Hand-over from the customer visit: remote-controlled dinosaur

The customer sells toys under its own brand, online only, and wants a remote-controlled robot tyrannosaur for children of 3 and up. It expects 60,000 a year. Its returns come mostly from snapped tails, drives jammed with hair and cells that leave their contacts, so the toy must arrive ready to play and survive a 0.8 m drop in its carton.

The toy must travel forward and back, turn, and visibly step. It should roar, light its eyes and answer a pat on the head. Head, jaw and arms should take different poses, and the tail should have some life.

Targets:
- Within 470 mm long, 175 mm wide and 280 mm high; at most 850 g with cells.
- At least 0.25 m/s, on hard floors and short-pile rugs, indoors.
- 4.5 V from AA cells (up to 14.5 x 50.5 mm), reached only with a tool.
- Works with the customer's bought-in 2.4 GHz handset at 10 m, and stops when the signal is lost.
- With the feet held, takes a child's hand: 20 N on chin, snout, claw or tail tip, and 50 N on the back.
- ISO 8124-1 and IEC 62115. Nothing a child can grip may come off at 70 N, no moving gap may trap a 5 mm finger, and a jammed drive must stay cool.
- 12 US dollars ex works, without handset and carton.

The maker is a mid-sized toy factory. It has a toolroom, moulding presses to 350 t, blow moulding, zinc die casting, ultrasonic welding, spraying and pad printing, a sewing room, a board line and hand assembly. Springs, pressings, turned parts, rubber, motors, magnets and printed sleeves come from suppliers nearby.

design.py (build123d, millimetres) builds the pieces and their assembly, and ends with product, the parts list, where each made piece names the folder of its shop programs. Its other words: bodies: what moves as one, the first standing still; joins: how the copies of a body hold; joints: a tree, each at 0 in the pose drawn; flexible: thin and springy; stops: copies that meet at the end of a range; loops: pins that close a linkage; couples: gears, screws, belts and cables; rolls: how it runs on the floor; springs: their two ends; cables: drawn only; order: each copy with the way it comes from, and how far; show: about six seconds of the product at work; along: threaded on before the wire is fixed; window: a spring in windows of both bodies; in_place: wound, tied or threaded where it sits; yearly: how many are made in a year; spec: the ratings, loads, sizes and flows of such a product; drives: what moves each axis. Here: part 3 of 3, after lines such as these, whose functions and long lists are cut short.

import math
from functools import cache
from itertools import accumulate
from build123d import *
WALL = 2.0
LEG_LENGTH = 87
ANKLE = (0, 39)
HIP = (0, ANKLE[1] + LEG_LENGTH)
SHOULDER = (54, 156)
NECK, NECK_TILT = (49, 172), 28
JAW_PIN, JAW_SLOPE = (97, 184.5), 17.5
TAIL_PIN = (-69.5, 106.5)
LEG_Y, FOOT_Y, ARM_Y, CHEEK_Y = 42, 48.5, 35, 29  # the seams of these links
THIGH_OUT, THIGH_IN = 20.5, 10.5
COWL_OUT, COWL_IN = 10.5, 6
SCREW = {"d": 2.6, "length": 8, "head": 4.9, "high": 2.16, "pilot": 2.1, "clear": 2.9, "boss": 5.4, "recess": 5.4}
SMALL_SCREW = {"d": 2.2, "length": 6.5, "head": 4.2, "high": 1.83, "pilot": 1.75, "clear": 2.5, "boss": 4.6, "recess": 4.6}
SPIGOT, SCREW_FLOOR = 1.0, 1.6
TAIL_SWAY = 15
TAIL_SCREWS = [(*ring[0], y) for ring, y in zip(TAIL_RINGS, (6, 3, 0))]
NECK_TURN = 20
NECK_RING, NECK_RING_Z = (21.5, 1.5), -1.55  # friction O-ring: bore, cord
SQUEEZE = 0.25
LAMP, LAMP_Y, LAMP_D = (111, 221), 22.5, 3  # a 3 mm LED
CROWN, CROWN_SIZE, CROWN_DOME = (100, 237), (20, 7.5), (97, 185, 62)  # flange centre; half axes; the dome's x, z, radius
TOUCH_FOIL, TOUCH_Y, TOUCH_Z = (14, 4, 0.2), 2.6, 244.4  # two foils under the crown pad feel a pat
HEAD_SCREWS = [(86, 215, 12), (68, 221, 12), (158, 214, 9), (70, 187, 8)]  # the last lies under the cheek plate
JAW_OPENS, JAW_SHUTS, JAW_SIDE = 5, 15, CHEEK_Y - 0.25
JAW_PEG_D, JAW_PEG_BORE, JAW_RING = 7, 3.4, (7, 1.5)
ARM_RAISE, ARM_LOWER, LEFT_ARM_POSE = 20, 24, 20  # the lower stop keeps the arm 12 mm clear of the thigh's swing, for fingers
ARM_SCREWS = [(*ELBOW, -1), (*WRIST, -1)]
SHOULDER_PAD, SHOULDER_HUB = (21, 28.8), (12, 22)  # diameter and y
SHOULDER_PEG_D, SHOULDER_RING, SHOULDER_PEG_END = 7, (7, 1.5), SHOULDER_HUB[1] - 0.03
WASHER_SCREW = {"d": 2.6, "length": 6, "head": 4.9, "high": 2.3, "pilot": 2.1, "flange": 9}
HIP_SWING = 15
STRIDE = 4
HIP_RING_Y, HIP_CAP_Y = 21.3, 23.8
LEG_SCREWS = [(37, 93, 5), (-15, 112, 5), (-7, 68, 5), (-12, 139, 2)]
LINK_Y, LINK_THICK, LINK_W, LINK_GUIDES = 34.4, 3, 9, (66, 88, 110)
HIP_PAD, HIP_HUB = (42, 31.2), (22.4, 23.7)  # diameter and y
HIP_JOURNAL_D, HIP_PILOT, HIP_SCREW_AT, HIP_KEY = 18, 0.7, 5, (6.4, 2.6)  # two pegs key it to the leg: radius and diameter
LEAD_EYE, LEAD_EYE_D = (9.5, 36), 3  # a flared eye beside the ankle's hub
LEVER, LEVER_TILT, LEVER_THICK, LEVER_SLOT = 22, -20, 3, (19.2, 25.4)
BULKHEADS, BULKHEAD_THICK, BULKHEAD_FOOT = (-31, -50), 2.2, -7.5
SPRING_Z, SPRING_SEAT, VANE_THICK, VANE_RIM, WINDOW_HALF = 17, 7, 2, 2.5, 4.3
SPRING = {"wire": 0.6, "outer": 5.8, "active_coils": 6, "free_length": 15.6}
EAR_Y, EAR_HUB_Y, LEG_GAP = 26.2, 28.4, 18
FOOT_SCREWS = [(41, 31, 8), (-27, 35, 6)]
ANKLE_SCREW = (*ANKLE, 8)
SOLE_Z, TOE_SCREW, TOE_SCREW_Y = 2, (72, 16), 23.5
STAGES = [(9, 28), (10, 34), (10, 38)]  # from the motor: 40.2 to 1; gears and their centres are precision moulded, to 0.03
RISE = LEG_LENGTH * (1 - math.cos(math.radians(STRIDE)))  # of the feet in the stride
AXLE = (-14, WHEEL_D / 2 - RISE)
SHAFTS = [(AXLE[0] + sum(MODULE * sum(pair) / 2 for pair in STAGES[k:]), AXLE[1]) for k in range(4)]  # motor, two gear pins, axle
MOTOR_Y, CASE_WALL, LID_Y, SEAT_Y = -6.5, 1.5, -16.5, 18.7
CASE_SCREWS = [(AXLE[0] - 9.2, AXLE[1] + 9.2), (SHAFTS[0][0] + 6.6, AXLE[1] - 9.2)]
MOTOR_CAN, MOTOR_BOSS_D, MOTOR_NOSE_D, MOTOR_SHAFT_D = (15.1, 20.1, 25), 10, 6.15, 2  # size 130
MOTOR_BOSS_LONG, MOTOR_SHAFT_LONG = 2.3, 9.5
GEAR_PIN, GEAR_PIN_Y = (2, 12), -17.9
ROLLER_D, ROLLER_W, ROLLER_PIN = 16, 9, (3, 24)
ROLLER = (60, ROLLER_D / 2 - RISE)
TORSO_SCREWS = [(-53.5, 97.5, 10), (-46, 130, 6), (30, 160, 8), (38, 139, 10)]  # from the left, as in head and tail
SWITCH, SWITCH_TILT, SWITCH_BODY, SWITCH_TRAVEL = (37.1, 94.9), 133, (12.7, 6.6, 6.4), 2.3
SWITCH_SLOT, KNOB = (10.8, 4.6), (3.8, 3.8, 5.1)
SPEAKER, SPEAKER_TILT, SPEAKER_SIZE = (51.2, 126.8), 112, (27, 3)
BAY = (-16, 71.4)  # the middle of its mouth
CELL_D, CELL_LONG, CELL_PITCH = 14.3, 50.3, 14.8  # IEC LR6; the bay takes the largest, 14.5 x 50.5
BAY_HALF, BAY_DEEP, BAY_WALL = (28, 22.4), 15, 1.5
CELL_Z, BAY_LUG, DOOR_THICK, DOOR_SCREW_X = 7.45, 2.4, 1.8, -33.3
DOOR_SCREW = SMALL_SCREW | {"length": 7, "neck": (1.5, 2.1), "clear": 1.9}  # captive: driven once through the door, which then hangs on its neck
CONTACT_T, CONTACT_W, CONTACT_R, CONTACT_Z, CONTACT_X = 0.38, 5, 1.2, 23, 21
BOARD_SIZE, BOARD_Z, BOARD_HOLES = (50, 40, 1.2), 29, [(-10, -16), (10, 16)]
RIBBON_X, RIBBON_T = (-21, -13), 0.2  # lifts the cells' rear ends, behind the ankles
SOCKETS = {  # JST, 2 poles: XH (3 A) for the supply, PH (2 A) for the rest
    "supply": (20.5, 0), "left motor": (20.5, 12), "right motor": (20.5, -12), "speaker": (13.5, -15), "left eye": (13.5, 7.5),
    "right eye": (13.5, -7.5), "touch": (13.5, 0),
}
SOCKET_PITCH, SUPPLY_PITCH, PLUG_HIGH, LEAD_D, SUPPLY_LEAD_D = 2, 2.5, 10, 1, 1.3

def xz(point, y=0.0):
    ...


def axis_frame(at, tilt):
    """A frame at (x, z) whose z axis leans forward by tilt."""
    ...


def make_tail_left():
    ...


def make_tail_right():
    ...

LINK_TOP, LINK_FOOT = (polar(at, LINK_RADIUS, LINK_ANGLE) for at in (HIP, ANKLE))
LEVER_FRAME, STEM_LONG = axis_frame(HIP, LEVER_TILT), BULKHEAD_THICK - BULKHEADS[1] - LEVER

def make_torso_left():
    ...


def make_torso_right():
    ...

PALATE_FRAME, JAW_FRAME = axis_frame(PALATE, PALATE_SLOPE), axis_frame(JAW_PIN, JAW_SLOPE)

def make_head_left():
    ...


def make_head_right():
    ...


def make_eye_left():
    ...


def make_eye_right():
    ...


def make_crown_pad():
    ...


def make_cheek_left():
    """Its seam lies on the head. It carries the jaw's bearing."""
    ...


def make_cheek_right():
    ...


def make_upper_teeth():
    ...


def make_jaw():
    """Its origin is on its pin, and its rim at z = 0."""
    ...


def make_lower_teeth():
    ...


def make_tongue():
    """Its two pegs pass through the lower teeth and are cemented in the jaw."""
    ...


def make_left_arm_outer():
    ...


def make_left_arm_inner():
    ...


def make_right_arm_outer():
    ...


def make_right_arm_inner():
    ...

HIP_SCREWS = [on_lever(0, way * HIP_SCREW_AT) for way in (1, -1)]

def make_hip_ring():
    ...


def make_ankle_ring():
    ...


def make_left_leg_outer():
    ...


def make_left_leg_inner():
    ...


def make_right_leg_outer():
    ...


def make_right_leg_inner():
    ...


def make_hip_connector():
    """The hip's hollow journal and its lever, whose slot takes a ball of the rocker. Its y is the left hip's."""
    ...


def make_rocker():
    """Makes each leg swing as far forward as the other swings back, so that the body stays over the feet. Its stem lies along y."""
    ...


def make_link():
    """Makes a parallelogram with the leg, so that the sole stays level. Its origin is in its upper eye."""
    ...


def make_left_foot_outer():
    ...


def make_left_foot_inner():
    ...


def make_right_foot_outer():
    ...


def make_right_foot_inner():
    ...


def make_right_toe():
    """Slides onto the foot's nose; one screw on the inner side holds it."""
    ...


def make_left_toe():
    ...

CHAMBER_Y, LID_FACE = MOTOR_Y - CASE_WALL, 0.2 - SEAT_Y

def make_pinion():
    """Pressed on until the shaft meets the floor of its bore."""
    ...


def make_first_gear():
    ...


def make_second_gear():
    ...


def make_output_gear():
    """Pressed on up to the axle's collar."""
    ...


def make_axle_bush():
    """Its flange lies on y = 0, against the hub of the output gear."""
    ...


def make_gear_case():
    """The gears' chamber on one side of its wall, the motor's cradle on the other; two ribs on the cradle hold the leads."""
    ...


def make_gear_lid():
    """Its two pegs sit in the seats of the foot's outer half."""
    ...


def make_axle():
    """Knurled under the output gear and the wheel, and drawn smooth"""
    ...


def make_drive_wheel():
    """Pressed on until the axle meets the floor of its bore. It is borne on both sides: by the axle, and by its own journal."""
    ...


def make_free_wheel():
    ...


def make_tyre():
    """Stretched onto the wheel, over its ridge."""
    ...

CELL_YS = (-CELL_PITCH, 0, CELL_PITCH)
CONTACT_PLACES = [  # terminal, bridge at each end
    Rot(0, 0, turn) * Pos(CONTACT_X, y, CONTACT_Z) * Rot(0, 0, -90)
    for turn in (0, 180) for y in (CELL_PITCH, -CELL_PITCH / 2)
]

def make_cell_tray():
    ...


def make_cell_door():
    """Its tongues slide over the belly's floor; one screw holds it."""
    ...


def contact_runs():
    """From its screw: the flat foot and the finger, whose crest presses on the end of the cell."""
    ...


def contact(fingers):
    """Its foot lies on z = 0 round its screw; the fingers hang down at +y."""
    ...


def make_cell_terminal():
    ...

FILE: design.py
def make_cell_bridge():
    return contact([-CELL_PITCH / 2, CELL_PITCH / 2])


def make_main_board():
    with BuildPart() as board:
        with BuildSketch():
            Rectangle(*BOARD_SIZE[:2])
            with Locations(*BOARD_HOLES):
                Circle(SMALL_SCREW["clear"] / 2, mode=Mode.SUBTRACT)
        extrude(amount=BOARD_SIZE[2])
    return board.part


def spring_ends():
    """Places in the levers' frame."""
    lean, r = math.radians(STRIDE), SPRING["outer"] / 2
    return [(-LEVER, y, SPRING_Z) for y in ((SPRING_Z + r) * math.tan(lean) - SPRING_SEAT / math.cos(lean), SPRING_SEAT)]


SPRING_FITTED = math.dist(*spring_ends())


def make_centring_spring():
    with BuildPart() as spring:
        with BuildSketch():
            Circle(SPRING["outer"] / 2)
            Circle(SPRING["outer"] / 2 - SPRING["wire"], mode=Mode.SUBTRACT)
        extrude(amount=SPRING_FITTED)
    return spring.part


# ================================================================ bought parts
def revolved(*profile):
    with BuildPart() as part:
        with BuildSketch(Plane.XZ):
            Polygon(*profile, align=None)
        revolve(axis=Axis.Z)
    return part.part


def tapping_screw(screw):
    r, head, long, high = screw["d"] / 2, screw["head"] / 2, screw["length"], screw["high"]
    rim = [(screw["flange"] / 2, 0), (screw["flange"] / 2, 0.6), (head, 0.6)] if "flange" in screw else [(head, 0)]
    neck, free = screw.get("neck", (0, 0))
    shank = [(r, -free - 0.2), (neck / 2, -free), (neck / 2, 0)] if neck else [(r, 0)]
    with BuildPart() as part:
        add(revolved((0, -long), (0.2 * r, -long), (r, 1.6 * r - long), *shank, *rim, (head, 0.58 * high), (0.67 * head, high), (0, high)))
        with Locations(Pos(0, 0, high), Pos(0, 0, high) * Rot(0, 0, 90)):
            Box(head, 0.2 * head, high, mode=Mode.SUBTRACT)
    return part.part


def dowel(d, long):
    return revolved((0, 0), (d / 2 - 0.2, 0), (d / 2, 0.2), (d / 2, long - 0.2), (d / 2 - 0.2, long), (0, long))


def o_ring(bore, cord):
    with BuildPart() as ring:
        Torus((bore + cord) / 2, cord / 2)
    return ring.part


def aa_cell():
    r, shoulder = CELL_D / 2, CELL_LONG - 1.2
    return revolved((0, 0), (r - 0.4, 0), (r, 0.5), (r, shoulder - 0.5), (r - 0.4, shoulder), (2.55, shoulder), (2.55, CELL_LONG), (0, CELL_LONG))


def led_lamp():
    with BuildPart() as lamp:
        add(revolved((0, 0), (1.9, 0), (1.9, 1), (1.5, 1), (1.5, 3.66), (1.3, 4.4), (0.8, 4.95), (0, 5.16)))
        with Locations((-1.25, 0, -2), (1.25, 0, -2)):
            Box(0.5, 0.5, 4)
    return lamp.part


MOTOR_TAGS = [(MOTOR_CAN[0] / 2 + 2, y, 2.5 - MOTOR_CAN[2]) for y in (3, -3)]


def motor_can():
    flats, d, long = MOTOR_CAN
    with BuildPart() as can:
        with BuildSketch():
            Circle(d / 2)
            Rectangle(flats, d, mode=Mode.INTERSECT)
        extrude(amount=-long)
        add(revolved(
            (0, -long - MOTOR_BOSS_LONG), (MOTOR_BOSS_D / 2, -long - MOTOR_BOSS_LONG), (MOTOR_BOSS_D / 2, 0), (MOTOR_NOSE_D / 2, 0),
            (MOTOR_NOSE_D / 2, 1.7), (0, 1.7),
        ))
        with Locations(*((x - 1.2, y, z) for x, y, z in MOTOR_TAGS)):
            Box(2.4, 1.6, 0.4)
        Cylinder(MOTOR_SHAFT_D / 2 + 0.025, 3 * long, mode=Mode.SUBTRACT)
    return can.part


def motor_shaft():
    """An anvil backs its rear end while the pinion is pressed on. Its front end is knurled, and drawn smooth"""
    r, rear, end = MOTOR_SHAFT_D / 2, -MOTOR_CAN[2] - MOTOR_BOSS_LONG, MOTOR_SHAFT_LONG
    return revolved((0, rear), (r, rear), (r, end - 0.2), (r - 0.2, end), (0, end))


def touch_foil():
    with BuildPart() as foil:
        Box(*TOUCH_FOIL, align=(Align.CENTER, Align.CENTER, Align.MAX))
    return foil.part


def cell_ribbon():
    """Glued to the bay's roof, it runs over the cells, down the wall, and back under them to its free end."""
    side, top, low = CELL_PITCH + CELL_D / 2 + 0.25, BAY_DEEP - RIBBON_T / 2, 0.15
    with BuildPart() as ribbon:
        with BuildSketch(Plane.YZ.offset(RIBBON_X[0])):
            with BuildLine():
                FilletPolyline((2 - side, top), (side, top), (side, low), (0, low), radius=3)
            trace(line_width=RIBBON_T)
        extrude(amount=RIBBON_X[1] - RIBBON_X[0])
    return ribbon.part


SPEAKER_TAGS = [(-9, y, -SPEAKER_SIZE[1]) for y in (3, -3)]


def loudspeaker():
    r, rim = SPEAKER_SIZE[0] / 2, SPEAKER_SIZE[1]
    return revolved((0, -rim - 3), (6.5, -rim - 3), (6.5, -rim), (r, -rim), (r, 0), (r - 1.5, 0), (5, -1.8), (0, -0.8))


SWITCH_TAGS = [(x, 0, -SWITCH_BODY[2] - 3) for x in (2.35, -2.35)]


def switch_body():
    with BuildPart() as body:
        Box(*SWITCH_BODY, align=(Align.CENTER, Align.CENTER, Align.MAX))
        with Locations(*((x, y, z + 1.5) for x, y, z in SWITCH_TAGS)):
            Box(0.5, 1.6, 3)
        Box(KNOB[0] + SWITCH_TRAVEL, KNOB[1] + 0.1, 2, mode=Mode.SUBTRACT)
        with Locations((0, 0, -1.6)):
            Box(KNOB[0] + SWITCH_TRAVEL + 2.4, KNOB[1] + 1.1, 1.2, mode=Mode.SUBTRACT)
    return body.part


def switch_knob():
    with BuildPart() as knob:
        with Locations((0, 0, -1.6)):
            Box(KNOB[0] + 2, KNOB[1] + 1, 1.1)
            Box(*KNOB[:2], KNOB[2] + 1.6, align=(Align.CENTER, Align.CENTER, Align.MIN))
    return knob.part


# ================================================================ places
SIDES = {"left": 1, "right": -1}
BOTH = tuple(SIDES.values())


def swung(at, angle):
    return Pos(xz(at)) * Rot(0, angle, 0) * Pos(-xz(at))


def across(at, y, way):
    """A frame at (x, z) whose z axis points to the left (1) or to the right (-1)."""
    return Pos(xz(at, y)) * Rot(-90 * way, 0, 0)


def outward(at, y, way):
    """For a piece that is drawn along +y: it is turned over for the right side."""
    return Pos(xz(at, y)) * Rot(90 - 90 * way, 0, 0)


def well_screws(frame, places, way):
    """The screws of a pair of half shells, whose heads are on that side."""
    return [frame * across(p, way * (SPIGOT + SCREW_FLOOR - p[2]), way) for p in places]


LEG = {s: swung(HIP, -s * STRIDE) * Pos(0, s * LEG_Y, 0) for s in BOTH}
SOLE = {s: Pos(s * LEG_LENGTH * math.sin(math.radians(STRIDE)), s * FOOT_Y, RISE) for s in BOTH}
LIMB = {s: swung(SHOULDER, LEFT_ARM_POSE * (s > 0)) * Pos(0, s * ARM_Y, 0) for s in BOTH}
BAY_FRAME, NECK_FRAME = Pos(xz(BAY)), axis_frame(NECK, NECK_TILT)
SWITCH_FRAME, SPEAKER_FRAME = axis_frame(SWITCH, SWITCH_TILT), axis_frame(SPEAKER, SPEAKER_TILT)
DRIVE = {s: SOLE[s] * outward(AXLE, 0, -s) * Pos(-xz(AXLE)) for s in BOTH}
MOTOR = {s: DRIVE[s] * across(SHAFTS[0], MOTOR_Y, -1) for s in BOTH}
ROCKER = LEVER_FRAME * Pos(-LEVER, 0, 0) * Rot(-STRIDE, 0, 0) * Rot(0, 0, 90)
FOILS = {s: Pos(CROWN_DOME[0], s * TOUCH_Y, TOUCH_Z) for s in BOTH}
LAMPS = {s: across(LAMP, s * (LAMP_Y - 1), s) for s in BOTH}
SECOND_PHASE = 180 / STAGES[1][1]
GEAR_PHASES = (0, 0, SECOND_PHASE, (180 - SECOND_PHASE * STAGES[2][0]) / STAGES[2][1])


def on_shaft(k):
    return [DRIVE[s] * axis_frame(SHAFTS[k], GEAR_PHASES[k]) for s in BOTH]


def per_side(places):
    """Groups of screws that each side has; places gives them for a side."""
    return {f"{side} {group}": found for side, s in SIDES.items() for group, found in places(s).items()}


SCREWS = {
    "torso": well_screws(Pos(), TORSO_SCREWS, 1),
    "head": well_screws(Pos(), HEAD_SCREWS, 1),
    **per_side(lambda s: {"leg": well_screws(LEG[s], LEG_SCREWS, -s), "foot": well_screws(SOLE[s], [*FOOT_SCREWS, ANKLE_SCREW], -s)}),
}
SMALL_SCREWS = {
    "tail": well_screws(Pos(), TAIL_SCREWS, 1),
    "contacts": [BAY_FRAME * place * Pos(0, 0, CONTACT_T) for place in CONTACT_PLACES],
    "board": [BAY_FRAME * Pos(x, y, BOARD_Z + BOARD_SIZE[2]) for x, y in BOARD_HOLES],
    **per_side(lambda s: {
        "arm": well_screws(LIMB[s], ARM_SCREWS, -s),
        "hip": [LEG[s] * across(at, s * (HIP_PILOT - THIGH_IN - WALL), -s) for at in HIP_SCREWS],
        "case": [DRIVE[s] * across(at, LID_FACE, -1) for at in CASE_SCREWS],
    }),
}
WASHER_SCREWS = per_side(lambda s: {"shoulder": [across(SHOULDER, s * SHOULDER_PEG_END, -s)]})


def every(groups):
    return [place for places in groups.values() for place in places]


def copies(piece, groups, *wanted):
    """The names of the copies in the wanted groups."""
    owners = [group for group, places in groups.items() for _ in places]
    return [f"{piece}-{k + 1}" for k, group in enumerate(owners) if group in wanted]


def screws(*wanted):
    return copies("Shell screw", SCREWS, *wanted)


def small_screws(*wanted):
    return copies("Small screw", SMALL_SCREWS, *wanted)


def washer_screws(*wanted):
    return copies("Washer-head screw", WASHER_SCREWS, *wanted)


def point(frame, *local):
    return [round(v, 3) for v in (frame * Pos(*local)).position]


def lead(finish, *points, d=LEAD_D):
    """A wire through points (body, [x, y, z])."""
    spots = [Vector(p) for _, p in points]
    ways = [(b - a).normalized() for a, b in zip(spots, spots[1:])]
    heads = [(u + v).normalized() for u, v in zip([ways[0], *ways], [*ways, ways[-1]])]
    return {"d": d, "finish": finish, "through": [[body, p, [round(v, 3) for v in way]] for (body, p), way in zip(points, heads)]}


def plug(name, pole):
    """A lead's way out of its plug on the board; pole is 1 or -1."""
    (x, y), pitch = SOCKETS[name], SUPPLY_PITCH if name == "supply" else SOCKET_PITCH
    return [("torso", point(BAY_FRAME, x, y + pole * pitch / 2, BOARD_Z + BOARD_SIZE[2] + z)) for z in (0, PLUG_HIGH)]


POLES = {1: "red plastic", -1: "black plastic"}


def motor_lead(side, pole):
    """Its plug is passed through the hip before the leg is closed. The left one has a loop, and is plugged in with the halves 100 mm apart."""
    s, gap = SIDES[side], 0.6 * pole
    leg = lambda x, y, z: (f"{side} leg", point(LEG[s], x, s * y + gap, z))
    hip = lambda y: (f"{side} leg", point(LEG[s], HIP[0] + gap, s * y, HIP[1]))
    foot = lambda x, y, z: (f"{side} foot", point(SOLE[s], x, -s * y + gap, z))
    motor = lambda x, y, z: (f"{side} foot", point(MOTOR[s], x, y, z))
    x, y, z = MOTOR_TAGS[pole * s < 0]
    loop = [(10, 13, 119), (22, 13, 124), (27, 12, 138), (20, 10, 152), (5, 9, 152), (-6, 8, 142), (-7, 8, 132)]
    slack = loop if s > 0 else [(7, 9, 118), (4, 7, 124)]
    return lead(
        POLES[pole], *plug(f"{side} motor", pole), *(("torso", [u, s * v + gap, w]) for u, v, w in slack),
        ("torso", [HIP[0] + gap, s * 13, HIP[1]]), ("torso", [HIP[0] + gap, s * 20, HIP[1]]), hip(-14), hip(-4),
        leg(1, 3, HIP[1] - 7), leg(4, 3, 100), leg(5, 2, 70), leg(4.5, 1, 54), leg(7.6, 0, 44), leg(LEAD_EYE[0], 0, LEAD_EYE[1] + 2),
        leg(LEAD_EYE[0], 0, LEAD_EYE[1] - 1), foot(11, 9.5, 30.5), foot(18, 12, 28.3), foot(27, 10, 26.5), foot(35, 5, 23.5), foot(40, -1, 20),
        foot(39, -7, 17.5), motor(x + 5, y / 5, 0.5), motor(x + 0.9, y / 5, -5.5), motor(x + 0.6, y / 5, -12), motor(x + 1.2, 0.6 * y, -17.5),
        motor(x, y, z),
    )

def up_the_neck(name, pole, y):
    """From a plug on the board into the skull."""
    return [
        *plug(name, pole), ("torso", [8, y, 128]), ("torso", [28, y, 148]), ("torso", point(NECK_FRAME, 0, y, -13)),
        ("head", point(NECK_FRAME, 0, y, 12)), ("head", [72, y, 201]), ("head", [90, y, 207]),
    ]


def eye_lead(side, pole):
    s = SIDES[side]
    y = 2.4 * s + 0.6 * pole
    return lead(
        POLES[pole], *up_the_neck(f"{side} eye", pole, y), ("head", [102, y + 2 * s, LAMP[1] - 3]),
        ("head", point(LAMPS[s], 1.25 * pole, 0, -11)), ("head", point(LAMPS[s], 1.25 * pole, 0, -4)),
    )


def touch_lead(pole):
    foil = lambda below: ("head", point(FOILS[pole], 0, 0, -TOUCH_FOIL[2] - below))
    return lead(POLES[pole], *up_the_neck("touch", pole, 0.6 * pole), ("head", [96, 0.6 * pole, 216]), foil(8), foil(0))


def speaker_lead(pole):
    x, y, z = SPEAKER_TAGS[pole < 0]
    return lead(
        POLES[pole], *plug("speaker", pole), ("torso", [10, pole - 16, 118]), ("torso", [32, y - 3, 124]),
        ("torso", point(SPEAKER_FRAME, -x, y, z - 6)), ("torso", point(SPEAKER_FRAME, -x, y, z)),
    )


def supply_leads():
    bay = lambda *p: ("torso", point(BAY_FRAME, *p))
    tag = lambda k, back: ("torso", point(SWITCH_FRAME, *SWITCH_TAGS[k][:2], SWITCH_TAGS[k][2] - back))
    knee, low, high = CONTACT_X + contact_runs()[0] + CONTACT_R, CONTACT_Z - 3.5, BOARD_Z - 3.5  # soldered to the back of the finger
    return [
        lead(
            POLES[1], bay(knee, CELL_PITCH, low), bay(knee + 4.4, CELL_PITCH - 1, low + 3.3), bay(35, 7, BOARD_Z + 2.5),
            bay(39, 1.5, BOARD_Z + 3.5), tag(0, 0), d=SUPPLY_LEAD_D,
        ),
        lead(POLES[1], *plug("supply", 1), bay(27, 1, BOARD_Z + 17), bay(36, 0, BOARD_Z + 14), tag(1, 4), tag(1, 0), d=SUPPLY_LEAD_D),
        lead(
            POLES[-1], *plug("supply", -1), bay(25.5, -2.5, BOARD_Z + 15), bay(31, -2.5, BOARD_Z + 9), bay(30, 0, BOARD_Z - 1),
            bay(23, 0, high), bay(-20, 0, high), bay(-29, -3, high - 2), bay(-knee - 4.6, 4 - CELL_PITCH, low + 1),
            bay(-knee, -CELL_PITCH, low), d=SUPPLY_LEAD_D,
        ),
    ]


if __name__ == "__main__":
    cell, contacts = aa_cell(), [BAY_FRAME * place for place in CONTACT_PLACES]
    shell_screw, small_screw, washer_screw = tapping_screw(SCREW), tapping_screw(SMALL_SCREW), tapping_screw(WASHER_SCREW)
    hip_ring, ankle_ring = make_hip_ring(), make_ankle_ring()
    connector, link, foil = make_hip_connector(), make_link(), touch_foil()
    case, lid, axle, bush = make_gear_case(), make_gear_lid(), make_axle(), make_axle_bush()
    wheel, tyre, free_wheel = make_drive_wheel(), make_tyre(), make_free_wheel()
    pinion, first_gear, second_gear, output_gear = make_pinion(), make_first_gear(), make_second_gear(), make_output_gear()
    terminal, bridge, can, shaft, lamp = make_cell_terminal(), make_cell_bridge(), motor_can(), motor_shaft(), led_lamp()
    gear_pin, roller_pin = dowel(*GEAR_PIN), dowel(*ROLLER_PIN)
    shoulder_ring, jaw_ring = o_ring(*SHOULDER_RING), o_ring(*JAW_RING)
    assembly = Compound(children=[
        Location() * make_torso_right(),  # Torso right-1
        Location() * make_torso_left(),  # Torso left-1
        Location() * make_head_right(),  # Head right-1
        Location() * make_head_left(),  # Head left-1
        Location() * make_eye_right(),  # Eye right-1
        Location() * make_eye_left(),  # Eye left-1
        Location() * make_crown_pad(),  # Crown pad-1
        *[FOILS[s] * foil for s in BOTH],  # Touch foil
        Pos(0, -CHEEK_Y, 0) * make_cheek_right(),  # Cheek right-1
        Pos(0, CHEEK_Y, 0) * make_cheek_left(),  # Cheek left-1
        PALATE_FRAME * make_upper_teeth(),  # Upper teeth-1
        JAW_FRAME * make_jaw(),  # Jaw-1
        JAW_FRAME * make_lower_teeth(),  # Lower teeth-1
        JAW_FRAME * make_tongue(),  # Tongue-1
        Location() * make_tail_right(),  # Tail right-1
        Location() * make_tail_left(),  # Tail left-1
        LIMB[1] * make_left_arm_outer(),  # Left arm outer-1
        LIMB[1] * make_left_arm_inner(),  # Left arm inner-1
        LIMB[-1] * make_right_arm_outer(),  # Right arm outer-1
        LIMB[-1] * make_right_arm_inner(),  # Right arm inner-1
        LEG[1] * make_left_leg_outer(),  # Left leg outer-1
        LEG[1] * make_left_leg_inner(),  # Left leg inner-1
        LEG[-1] * make_right_leg_outer(),  # Right leg outer-1
        LEG[-1] * make_right_leg_inner(),  # Right leg inner-1
        SOLE[1] * make_left_foot_outer(),  # Left foot outer-1
        SOLE[1] * make_left_foot_inner(),  # Left foot inner-1
        SOLE[-1] * make_right_foot_outer(),  # Right foot outer-1
        SOLE[-1] * make_right_foot_inner(),  # Right foot inner-1
        SOLE[1] * make_left_toe(),  # Left toe-1
        SOLE[-1] * make_right_toe(),  # Right toe-1
        *[LEG[s] * outward(HIP, s * HIP_RING_Y, s) * Rot(0, 90 - 90 * s, 0) * hip_ring for s in BOTH],  # Hip ring
        *[SOLE[s] * outward(ANKLE, s * EAR_Y, s) * Rot(0, 90 - 90 * s, 0) * ankle_ring for s in BOTH],  # Ankle ring
        *[axis_frame(HIP, LEVER_TILT - s * STRIDE) * outward((0, 0), 0, s) * connector for s in BOTH],  # Hip connector
        *[Pos(xz(LINK_TOP, s * LINK_Y)) * Rot(0, -s * STRIDE, 0) * Rot(0, 0, 90 - 90 * s) * link for s in BOTH],  # Link
        ROCKER * make_rocker(),  # Rocker-1
        LEVER_FRAME * Pos(spring_ends()[0]) * Rot(-90, 0, 0) * make_centring_spring(),  # Centring spring-1
        *[DRIVE[s] * case for s in BOTH],  # Gear case
        *[DRIVE[s] * lid for s in BOTH],  # Gear lid
        *[MOTOR[s] * can for s in BOTH],  # Motor
        *[MOTOR[s] * shaft for s in BOTH],  # Motor shaft
        *[place * pinion for place in on_shaft(0)],  # Pinion
        *[place * first_gear for place in on_shaft(1)],  # First gear
        *[place * second_gear for place in on_shaft(2)],  # Second gear
        *[place * output_gear for place in on_shaft(3)],  # Output gear
        *[DRIVE[s] * across(at, GEAR_PIN_Y, 1) * gear_pin for s in BOTH for at in SHAFTS[1:3]],  # Gear pin
        *[place * across((0, 0), 0, 1) * axle for place in on_shaft(3)],  # Axle
        *[DRIVE[s] * outward(AXLE, y - way / 10, way) * bush for s in BOTH for y, way in ((CHAMBER_Y, 1), (LID_Y, -1))],  # Axle bush
        *[place * wheel for place in on_shaft(3)],  # Drive wheel
        *[place * tyre for place in on_shaft(3)],  # Tyre
        *[SOLE[s] * Pos(xz(ROLLER)) * free_wheel for s in BOTH],  # Free wheel
        *[SOLE[s] * across(ROLLER, -ROLLER_PIN[1] / 2, 1) * roller_pin for s in BOTH],  # Wheel pin
        BAY_FRAME * make_cell_tray(),  # Cell tray-1
        BAY_FRAME * make_cell_door(),  # Cell door-1
        BAY_FRAME * cell_ribbon(),  # Cell ribbon-1
        *[place * terminal for place in contacts[0::2]],  # Cell terminal
        *[place * bridge for place in contacts[1::2]],  # Cell bridge
        *[BAY_FRAME * Pos(0, y, CELL_Z) * Rot(0, 90 if y else -90, 0) * Pos(0, 0, -CELL_LONG / 2) * cell for y in CELL_YS],  # Cell
        BAY_FRAME * Pos(0, 0, BOARD_Z) * make_main_board(),  # Main board-1
        SPEAKER_FRAME * loudspeaker(),  # Speaker-1
        SWITCH_FRAME * switch_body(),  # Switch-1
        SWITCH_FRAME * Pos(-SWITCH_TRAVEL / 2, 0, 0) * switch_knob(),  # Switch knob-1
        *[LAMPS[s] * lamp for s in BOTH],  # Eye LED
        NECK_FRAME * Pos(0, 0, NECK_RING_Z) * o_ring(*NECK_RING),  # Neck friction ring-1
        *[across(SHOULDER, s * (ARM_Y - COWL_IN - (SHOULDER_RING[1] - SQUEEZE) / 2), s) * shoulder_ring for s in BOTH],  # Shoulder friction ring
        *[across(JAW_PIN, s * (JAW_SIDE + (JAW_RING[1] - SQUEEZE) / 2), s) * jaw_ring for s in BOTH],  # Jaw friction ring
        *[place * shell_screw for place in every(SCREWS)],  # Shell screw
        *[place * small_screw for place in every(SMALL_SCREWS)],  # Small screw
        *[place * washer_screw for place in every(WASHER_SCREWS)],  # Washer-head screw
        BAY_FRAME * Pos(DOOR_SCREW_X, 0, -DOOR_THICK) * Rot(180, 0, 0) * tapping_screw(DOOR_SCREW),  # Door screw-1
        *[SOLE[s] * across(TOE_SCREW, -s * TOE_SCREW_Y, -s) * small_screw for s in BOTH],  # Toe screw
    ])

WHITE, BLUE, DARK, NATURAL = "#f3f3f1 plastic", "#35a9e1 plastic", "#353331 plastic", "#ece8dc plastic"
ACROSS, UP, DOWN, FRONT = [0, 1, 0], [0, 0, 1], [0, 0, -1], [1, 0, 0]
MOTOR_NAME, SWITCH_NAME = "brushed DC motor, size 130, knurled shaft, 3-6 V, 1.2 A stalled", "slide switch 12.7 x 6.6, on-off, 6 V 3 A"
# From 7,000 rpm at the motor, 3.5 mN m an ampere and 0.9 for each mesh: 0.3 A running, and the driver's limit of 0.5 A (without it, 0.12 N m).
WHEEL_DRIVE = {"rated": 0.03, "peak": 0.05, "speed": 1040}


def made(material, finish, *names, **more):
    return {name: {"folder": name.lower().replace(" ", "_"), "material": material, "finish": finish, **more} for name in names}


def put(copies, way=None, travel=40):
    step = {"put": [copies] if isinstance(copies, str) else copies}
    return step | {"from": way, "travel": travel} if way else step


def hinge(name, on, at, axis=ACROSS, moves=None, **more):
    return {"name": name, "type": "hinge", "on": on, "moves": moves or name, "at": at, "axis": axis, **more}


def side_of(side):
    """What the product lists for the limbs of one side."""
    s, n, cap = SIDES[side], 1 + (side == "right"), side.capitalize()
    own = lambda *pieces: [f"{piece}-{n}" for piece in pieces]
    shell = lambda link: [f"{cap} {link} outer-1", f"{cap} {link} inner-1"]
    out, inward, torso, toe = [0, s, 0], [0, -s, 0], f"Torso {side}-1", f"{cap} toe-1"
    leg, foot, arm = f"{side} leg", f"{side} foot", f"{side} arm"
    pins, bushes = ([f"{piece}-{k}" for k in (2 * n - 1, 2 * n)] for piece in ("Gear pin", "Axle bush"))
    swing, posed = [s * STRIDE - HIP_SWING, s * STRIDE + HIP_SWING], LEFT_ARM_POSE * (s > 0)
    lift = [-ARM_RAISE - posed, ARM_LOWER - posed]
    shafts = [f"{side} {name}" for name in ("rotor", "first gear", "second gear", "wheel")]
    gears = own("Pinion", "First gear", "Second gear", "Output gear")
    return {
        "bodies": {
            arm: [*shell("arm"), *small_screws(arm), *washer_screws(f"{side} shoulder")],
            leg: [*shell("leg"), *own("Hip ring", "Hip connector"), *screws(leg), *small_screws(f"{side} hip")],
            f"{side} link": own("Link"),
            foot: [
                *shell("foot"), toe, *own("Ankle ring", "Gear case", "Gear lid", "Motor", "Wheel pin", "Toe screw"), *pins, *bushes,
                *screws(foot), *small_screws(f"{side} case"),
            ],
            shafts[0]: own("Motor shaft", "Pinion"),
            shafts[1]: own("First gear"),
            shafts[2]: own("Second gear"),
            shafts[3]: own("Axle", "Output gear", "Drive wheel", "Tyre"),
            f"{side} free wheel": own("Free wheel"),
        },
        "joins": [
            [*own("Hip ring"), shell("leg")[0], "glue"], [*own("Ankle ring"), shell("foot")[0], "glue"],
            [bushes[0], *own("Gear case"), "press"], [bushes[1], *own("Gear lid"), "press"],
            [*own("Pinion", "Motor shaft"), "press"], [*own("Output gear", "Axle"), "press"], [*own("Drive wheel", "Axle"), "press"],
            [*own("Tyre", "Drive wheel"), "press"],  # stretched on over a ridge
            [f"Cheek {side}-1", f"Head {side}-1", "glue"], [f"Eye {side}-1", f"Head {side}-1", "glue"], [*own("Eye LED"), f"Eye {side}-1", "glue"],
        ],
        "joints": [
            hinge(
                f"{side} shoulder", "torso", point(Pos(), *xz(SHOULDER, s * SHOULDER_PAD[1])), moves=arm, range=lift,
                holds_by=[*own("Shoulder friction ring"), shell("arm")[1]],
            ),
            hinge(f"{side} hip", "torso", point(Pos(), *xz(HIP, s * HIP_PAD[1])), moves=leg, range=swing),
            hinge(f"{side} link", "torso", point(Pos(), *xz(LINK_TOP, s * LINK_Y))),
            hinge(f"{side} ankle", leg, point(SOLE[s], *xz(ANKLE)), moves=foot),
            *(hinge(name, foot, point(SOLE[s], *xz(at))) for name, at in zip([*shafts, f"{side} free wheel"], [*SHAFTS, ROLLER])),
        ],
        "stops": [
            *({"joint": f"{side} hip", "at": end, "between": [shell("leg")[1], *own("Link")]} for end in swing),
            *({"joint": f"{side} shoulder", "at": end, "between": [shell("arm")[1], torso]} for end in lift),
        ],
        "loops": [{"between": [f"{side} link", foot], "at": point(SOLE[s], *xz(LINK_FOOT, s * (LINK_Y - FOOT_Y))), "axis": ACROSS}],
        "couples": [
            {"follows": shafts[k], "drive": shafts[k + 1], "ratio": -STAGES[k][1] / STAGES[k][0], "between": gears[k : k + 2]}
            for k in (2, 1, 0)
        ],
        "drives": [{"joint": shafts[3], "by": own("Motor", "Motor shaft"), **WHEEL_DRIVE}],
        "order": [
            {"group": f"{side} axle", "steps": [put(own("Axle")), put(own("Output gear"), inward)]},
            {"group": f"{side} motor", "steps": [put(own("Motor", "Motor shaft")), put(own("Pinion"), out)]},
            {"group": f"{side} tyred wheel", "steps": [put(own("Drive wheel")), put(own("Tyre"), inward)]},
            {"group": f"{side} lid", "steps": [put(own("Gear lid")), put(bushes[1], inward)]},
            {"group": f"{side} drive", "steps": [
                put(own("Gear case")), put(f"@{side} motor", inward, 50), put([*pins, bushes[0]], out), put(f"@{side} axle", out, 50),
                put(own("First gear"), out), put(own("Second gear"), out), put(f"@{side} lid", out),
                put(small_screws(f"{side} case"), out), put(f"@{side} tyred wheel", inward),
            ]},
            # The leg lies open while the link goes over the foot's post, and while the motor's leads are laid in it.
            {"group": leg, "steps": [
                put(shell("leg")[1]), put(shell("foot")[1], inward, 50), put(own("Link"), out), put(f"@{side} drive", out, 60),
                put(own("Wheel pin"), out), put(own("Free wheel"), out), put(shell("leg")[0], out, 50), put(screws(leg), inward),
                put(own("Hip ring"), out), put(shell("foot")[0], out, 50),
                put(screws(foot), inward, 50), put(own("Ankle ring"), out), put(toe, FRONT), put(own("Toe screw"), inward),
            ]},
            {"group": arm, "steps": [put(shell("arm")[1]), put(shell("arm")[0], out), put(small_screws(arm), inward)]},
            {"group": f"{side} half", "steps": [
                put(torso), put(own("Hip connector"), inward), put(f"@{leg}", out, 70), put(small_screws(f"{side} hip"), inward),
                put(own("Shoulder friction ring"), out), put(f"@{arm}", out, 50), put(washer_screws(f"{side} shoulder"), inward),
            ]},
            {"group": f"{side} skull", "steps": [put(f"Head {side}-1"), put(f"Eye {side}-1", inward), put(own("Eye LED"), inward)]},
            {"group": f"{side} cheek", "steps": [put(f"Cheek {side}-1"), put(own("Jaw friction ring"), inward)]},
        ],
    }


LEFT, RIGHT = side_of("left"), side_of("right")


def limbs(key):
    return LEFT[key] + RIGHT[key]


product = {
    "name": "Remote-controlled robot tyrannosaur",
    "yearly": 60000,
    "pieces": {
        **made("ABS", WHITE, *(f"{link} {side}" for link in ("Torso", "Head", "Cheek", "Tail") for side in SIDES)),
        **made(
            "ABS", WHITE,
            *(f"{side} {link} {half}" for side in ("Left", "Right") for link in ("arm", "leg", "foot") for half in ("outer", "inner")),
        ),
        **made("ABS", WHITE, "Crown pad", "Jaw", "Upper teeth", "Lower teeth", "Cell tray", "Cell door", "Gear case", "Gear lid"),
        **made("ABS", DARK, "Left toe", "Right toe", "Tongue"),
        **made("ABS", BLUE, "Hip ring", "Ankle ring"),
        **made("PC", "#2196e8 clear plastic", "Eye left", "Eye right"),
        **made("acetal (POM)", NATURAL, "Hip connector", "Link", "Pinion", "Second gear", "Axle bush", "Drive wheel", "Free wheel"),
        **made("PA6", NATURAL, "First gear", "Output gear", "Rocker"),
        **made("rubber NR", "black rubber", "Tyre"),
        **made("cold-heading steel C10C", "nickel", "Axle"),
        **made("spring steel", "steel", "Centring spring"),
        **made("phosphor bronze", "nickel", "Cell terminal", "Cell bridge", flexible=True),
        **made("FR4", "green", "Main board"),
        "Motor": {"bought": MOTOR_NAME, "finish": "zinc steel", "grams": 16},
        "Motor shaft": {"bought": MOTOR_NAME, "finish": "steel", "grams": 0.8},
        "Speaker": {"bought": "loudspeaker 27 mm, 8 ohm 0.5 W", "finish": "black plastic", "grams": 5},
        "Switch": {"bought": SWITCH_NAME, "finish": "nickel", "grams": 1},
        "Switch knob": {"bought": SWITCH_NAME, "finish": "black plastic", "grams": 0.1},
        "Touch foil": {"bought": "self-adhesive copper foil {} x {}".format(*TOUCH_FOIL), "finish": "copper", "material": "copper", "grams": 0.05},
        "Cell ribbon": {"bought": "woven ribbon, 8 mm", "finish": "black fabric", "material": "fabric", "grams": 0.1, "flexible": True},
        "Eye LED": {"bought": "LED 3", "finish": "blue"},
        "Cell": {"bought": "CELL AA", "grams": 23},
        "Gear pin": {"bought": "ISO2338 {}x{}".format(*GEAR_PIN)},
        "Wheel pin": {"bought": "ISO2338 {}x{}".format(*ROLLER_PIN)},
        **{
            f"{joint} friction ring": {"bought": "ORING {}x{}".format(*size)}
            for joint, size in (("Neck", NECK_RING), ("Shoulder", SHOULDER_RING), ("Jaw", JAW_RING))
        },
        "Shell screw": {"bought": "TAPPING {d}x{length}".format(**SCREW)},
        "Small screw": {"bought": "TAPPING {d}x{length}".format(**SMALL_SCREW)},
        "Toe screw": {"bought": "TAPPING {d}x{length}".format(**SMALL_SCREW), "finish": "blackened steel"},
        "Door screw": {
            "bought": "captive tapping screw {d} x {length}".format(**DOOR_SCREW), "finish": "zinc steel", "material": "steel", "grams": 0.3,
            "threads": [{
                "male": True, "d": DOOR_SCREW["d"], "pitch": -0.8, "from": [0, 0, -DOOR_SCREW["neck"][1]],
                "to": [0, 0, -DOOR_SCREW["length"]],
            }],
        },
        "Washer-head screw": {
            "bought": "washer-head tapping screw {d} x {length}, flange {flange}".format(**WASHER_SCREW), "finish": "zinc steel",
            "material": "steel", "grams": 0.7,
            "threads": [{"male": True, "d": WASHER_SCREW["d"], "pitch": -1.1, "from": [0, 0, 0], "to": [0, 0, -WASHER_SCREW["length"]]}],
        },
    },
    "bodies": {
        "torso": ["Torso right-1", "Torso left-1"],
        "head": [
            *(f"{piece} {side}-1" for piece in ("Head", "Eye", "Cheek") for side in SIDES), "Crown pad-1", "Upper teeth-1", "Eye LED-1",
            "Eye LED-2", "Neck friction ring-1", "Jaw friction ring-1", "Jaw friction ring-2", "Touch foil-1", "Touch foil-2", *screws("head"),
        ],
        "jaw": ["Jaw-1", "Lower teeth-1", "Tongue-1"],
        "tail": ["Tail left-1", "Tail right-1", *small_screws("tail")],
        "switch": ["Switch knob-1"],
        "rocker": ["Rocker-1"],
        **LEFT["bodies"],
        **RIGHT["bodies"],
    },
    "joins": [
        ["Tongue-1", "Jaw-1", "glue"], ["Cell ribbon-1", "Cell tray-1", "glue"], *([f"Touch foil-{k}", "Crown pad-1", "glue"] for k in (1, 2)),
        *limbs("joins"),
    ],
    "joints": [
        hinge(
            "neck", "torso", point(NECK_FRAME, 0, 0, 0), point(Rot(0, NECK_TILT, 0), 0, 0, 1), "head", range=[-NECK_TURN, NECK_TURN],
            holds_by=["Neck friction ring-1", "Torso left-1"],
        ),
        hinge("jaw", "head", point(JAW_FRAME, 0, 0, 0), range=[-JAW_SHUTS, JAW_OPENS], holds_by=["Jaw friction ring-1", "Jaw-1"]),
        hinge("tail", "torso", point(Pos(), *xz(TAIL_PIN)), UP, range=[-TAIL_SWAY, TAIL_SWAY]),
        {
            "name": "switch", "type": "slide", "on": "torso", "moves": "switch", "at": point(SWITCH_FRAME, 0, 0, 0),
            "axis": point(Rot(0, SWITCH_TILT, 0), 1, 0, 0), "range": [0, SWITCH_TRAVEL],
        },
        hinge("rocker", "torso", point(LEVER_FRAME, BULKHEADS[0], 0, 0), point(Rot(0, LEVER_TILT, 0), 1, 0, 0)),
        *limbs("joints"),
    ],
    "stops": [
        {"joint": "neck", "at": -NECK_TURN, "between": ["Head left-1", "Torso left-1"]},
        {"joint": "neck", "at": NECK_TURN, "between": ["Head right-1", "Torso right-1"]},
        {"joint": "jaw", "at": -JAW_SHUTS, "between": ["Lower teeth-1", "Upper teeth-1"]},
        {"joint": "jaw", "at": JAW_OPENS, "between": ["Jaw-1", "Head left-1"]},
        {"joint": "tail", "at": -TAIL_SWAY, "between": ["Tail left-1", "Torso left-1"]},
        {"joint": "tail", "at": TAIL_SWAY, "between": ["Tail right-1", "Torso right-1"]},
        *({"joint": "switch", "at": end, "between": ["Switch knob-1", "Switch-1"]} for end in (0, SWITCH_TRAVEL)),
        *limbs("stops"),
    ],
    "loops": limbs("loops"),
    "couples": [
        *limbs("couples"),
        {"follows": "rocker", "drive": "left hip", "ratio": 1, "between": ["Rocker-1", "Hip connector-1"]},
        {"follows": "right hip", "drive": "rocker", "ratio": -1, "between": ["Hip connector-2", "Rocker-1"]},
    ],
    "drives": limbs("drives"),
    "springs": [{
        "copy": "Centring spring-1", "from": ["rocker", point(LEVER_FRAME, *spring_ends()[0])],
        "to": ["torso", point(LEVER_FRAME, *spring_ends()[1])], "window": True,
    }],
    "rolls": {"along": FRONT, "wheels": [
        ["left wheel", "Tyre-1"], ["right wheel", "Tyre-2"], ["left free wheel", "Free wheel-1"], ["right free wheel", "Free wheel-2"],
    ]},
    # Rails: 4.5 V, 1.6 A at most, from three AA cells, through the slide switch (3 A), the supply's plug (3 A), a polarity guard and a
    # resettable fuse (holds 1.5 A, trips at 3 A); 3.3 V, 0.03 A, from a regulator behind a diode and a store of its own.
    # Each motor (0.3 A running) hangs on one bridge of a DRV8847, by a pair through its hip, leg and ankle. The driver brakes, has its own dead
    # time, and holds the current to 0.5 A, so that a jammed motor takes 1 W; the controller reads that current's peaks, and stops it after a second.
    # Starts and stops are ramped over 0.3 s (0.1 g; the front wheels lift at 0.35 g). To step, one foot is braked while the other runs.
    # The speaker (0.5 A at its peaks) hangs on the bridge of a voice chip that holds 170 s of sound; the eye LEDs (10 mA each) on a transistor,
    # each by its resistor and a pair through the neck. A third pair joins the crown's foils to a touch input and to ground.
    # The switch is the stop: it cuts every rail. There is no encoder.
    # Leads are 26 AWG, the supply's 22 AWG. Their plugs at the board and their solder at the tags aren't drawn
    "cables": [
        *supply_leads(), *map(speaker_lead, POLES), *map(touch_lead, POLES),
        *(route(side, pole) for route in (motor_lead, eye_lead) for side in SIDES for pole in POLES),
    ],
    "order": [
        *limbs("order"),
        {"group": "jaw", "steps": [put("Jaw-1"), put("Lower teeth-1", way := point(Rot(0, JAW_SLOPE, 0), 0, 0, 1)), put("Tongue-1", way)]},
        {"group": "crown", "steps": [put("Crown pad-1"), put(["Touch foil-1", "Touch foil-2"], DOWN)]},
        {"group": "rocker", "steps": [put("Rocker-1"), put("Centring spring-1", point(Rot(0, LEVER_TILT, 0), 1, 0, 0))]},
        {"group": "head", "steps": [
            put("@right skull"), put("Upper teeth-1", ACROSS, 70), put("@crown", ACROSS, 70),
            put("@left skull", ACROSS, 50), put(screws("head"), ACROSS, 50),
            put("@right cheek", [0, -1, 0]), put("@jaw", ACROSS, 75), put("@left cheek", ACROSS),
            {"put": ["Neck friction ring-1"], "in_place": "opened"},  # stretched over the flange
        ]},
        {"group": "tail", "steps": [put("Tail right-1"), put("Tail left-1", ACROSS), put(small_screws("tail"), ACROSS)]},
        {"group": "cell bay", "steps": [
            put("Cell tray-1"), put("Cell ribbon-1", DOWN), put(["Cell terminal-1", "Cell terminal-2", "Cell bridge-1", "Cell bridge-2"], UP),
            put(small_screws("contacts"), UP), put("Main board-1", UP), put(small_screws("board"), UP),
        ]},
        put("@right half"), put("@cell bay", ACROSS, 60), put(["Switch-1", "Switch knob-1"], ACROSS), put("Speaker-1", ACROSS),
        put("@rocker", ACROSS, 60), put("@tail", ACROSS, 60), put("@head", ACROSS, 80),
        put("@left half", ACROSS, 80), put(screws("torso"), ACROSS, 70),
        *({"put": [name], "path": [[0, 0, -10], [0, way, -6], [-80, 0, 0]]} for name, way in (("Cell-1", 6), ("Cell-3", -6), ("Cell-2", 0))),
        {"put": ["Cell door-1"], "path": [[-2.5, 0, 0], [0, 0, -5], [-80, 0, 0]]}, put("Door screw-1", DOWN, 15),
    ],
    "show": [
        {"move": {"neck": -15, "jaw": -JAW_SHUTS, "right shoulder": 20, "left shoulder": -20, "tail": 12}, "seconds": 0.9},
        {"move": {"neck": 0, "jaw": JAW_OPENS, "right shoulder": 0, "left shoulder": -LEFT_ARM_POSE, "tail": 0}, "seconds": 0.9},
        {"move": {"switch": SWITCH_TRAVEL}, "seconds": 0.3},
        {"light": True, "seconds": 0.3},
        *({"move": {"roll": roll, "left hip": STRIDE + swing}, "seconds": 0.5} for roll, swing in ((12, -12), (48, 12), (84, -12), (102, 0))),
        {"move": {"roll": 250}, "seconds": 0.9},
        {"move": {"roll": 0}, "seconds": 1.3},
    ],
    "spec": {
        "grams": 740,
        "volts": 4.5,
        "loads": [  # a child's hand on chin, snout, claw and tail, and leaning on the back
            {"on": "Jaw-1", "newtons": 20, "way": DOWN, "at": [177, 0, 159]},
            {"on": "Head right-1", "newtons": 20, "way": DOWN, "at": [168, -3, 230]},
            {"on": "Right arm inner-1", "newtons": 20, "way": DOWN, "at": [108, -33, 157]},
            {"on": "Tail right-1", "newtons": 20, "way": DOWN, "at": [-222, -2, 121]},
            {"on": "Torso right-1", "newtons": 50, "way": DOWN, "at": [10, -5, 170]},
        ],
    },
}
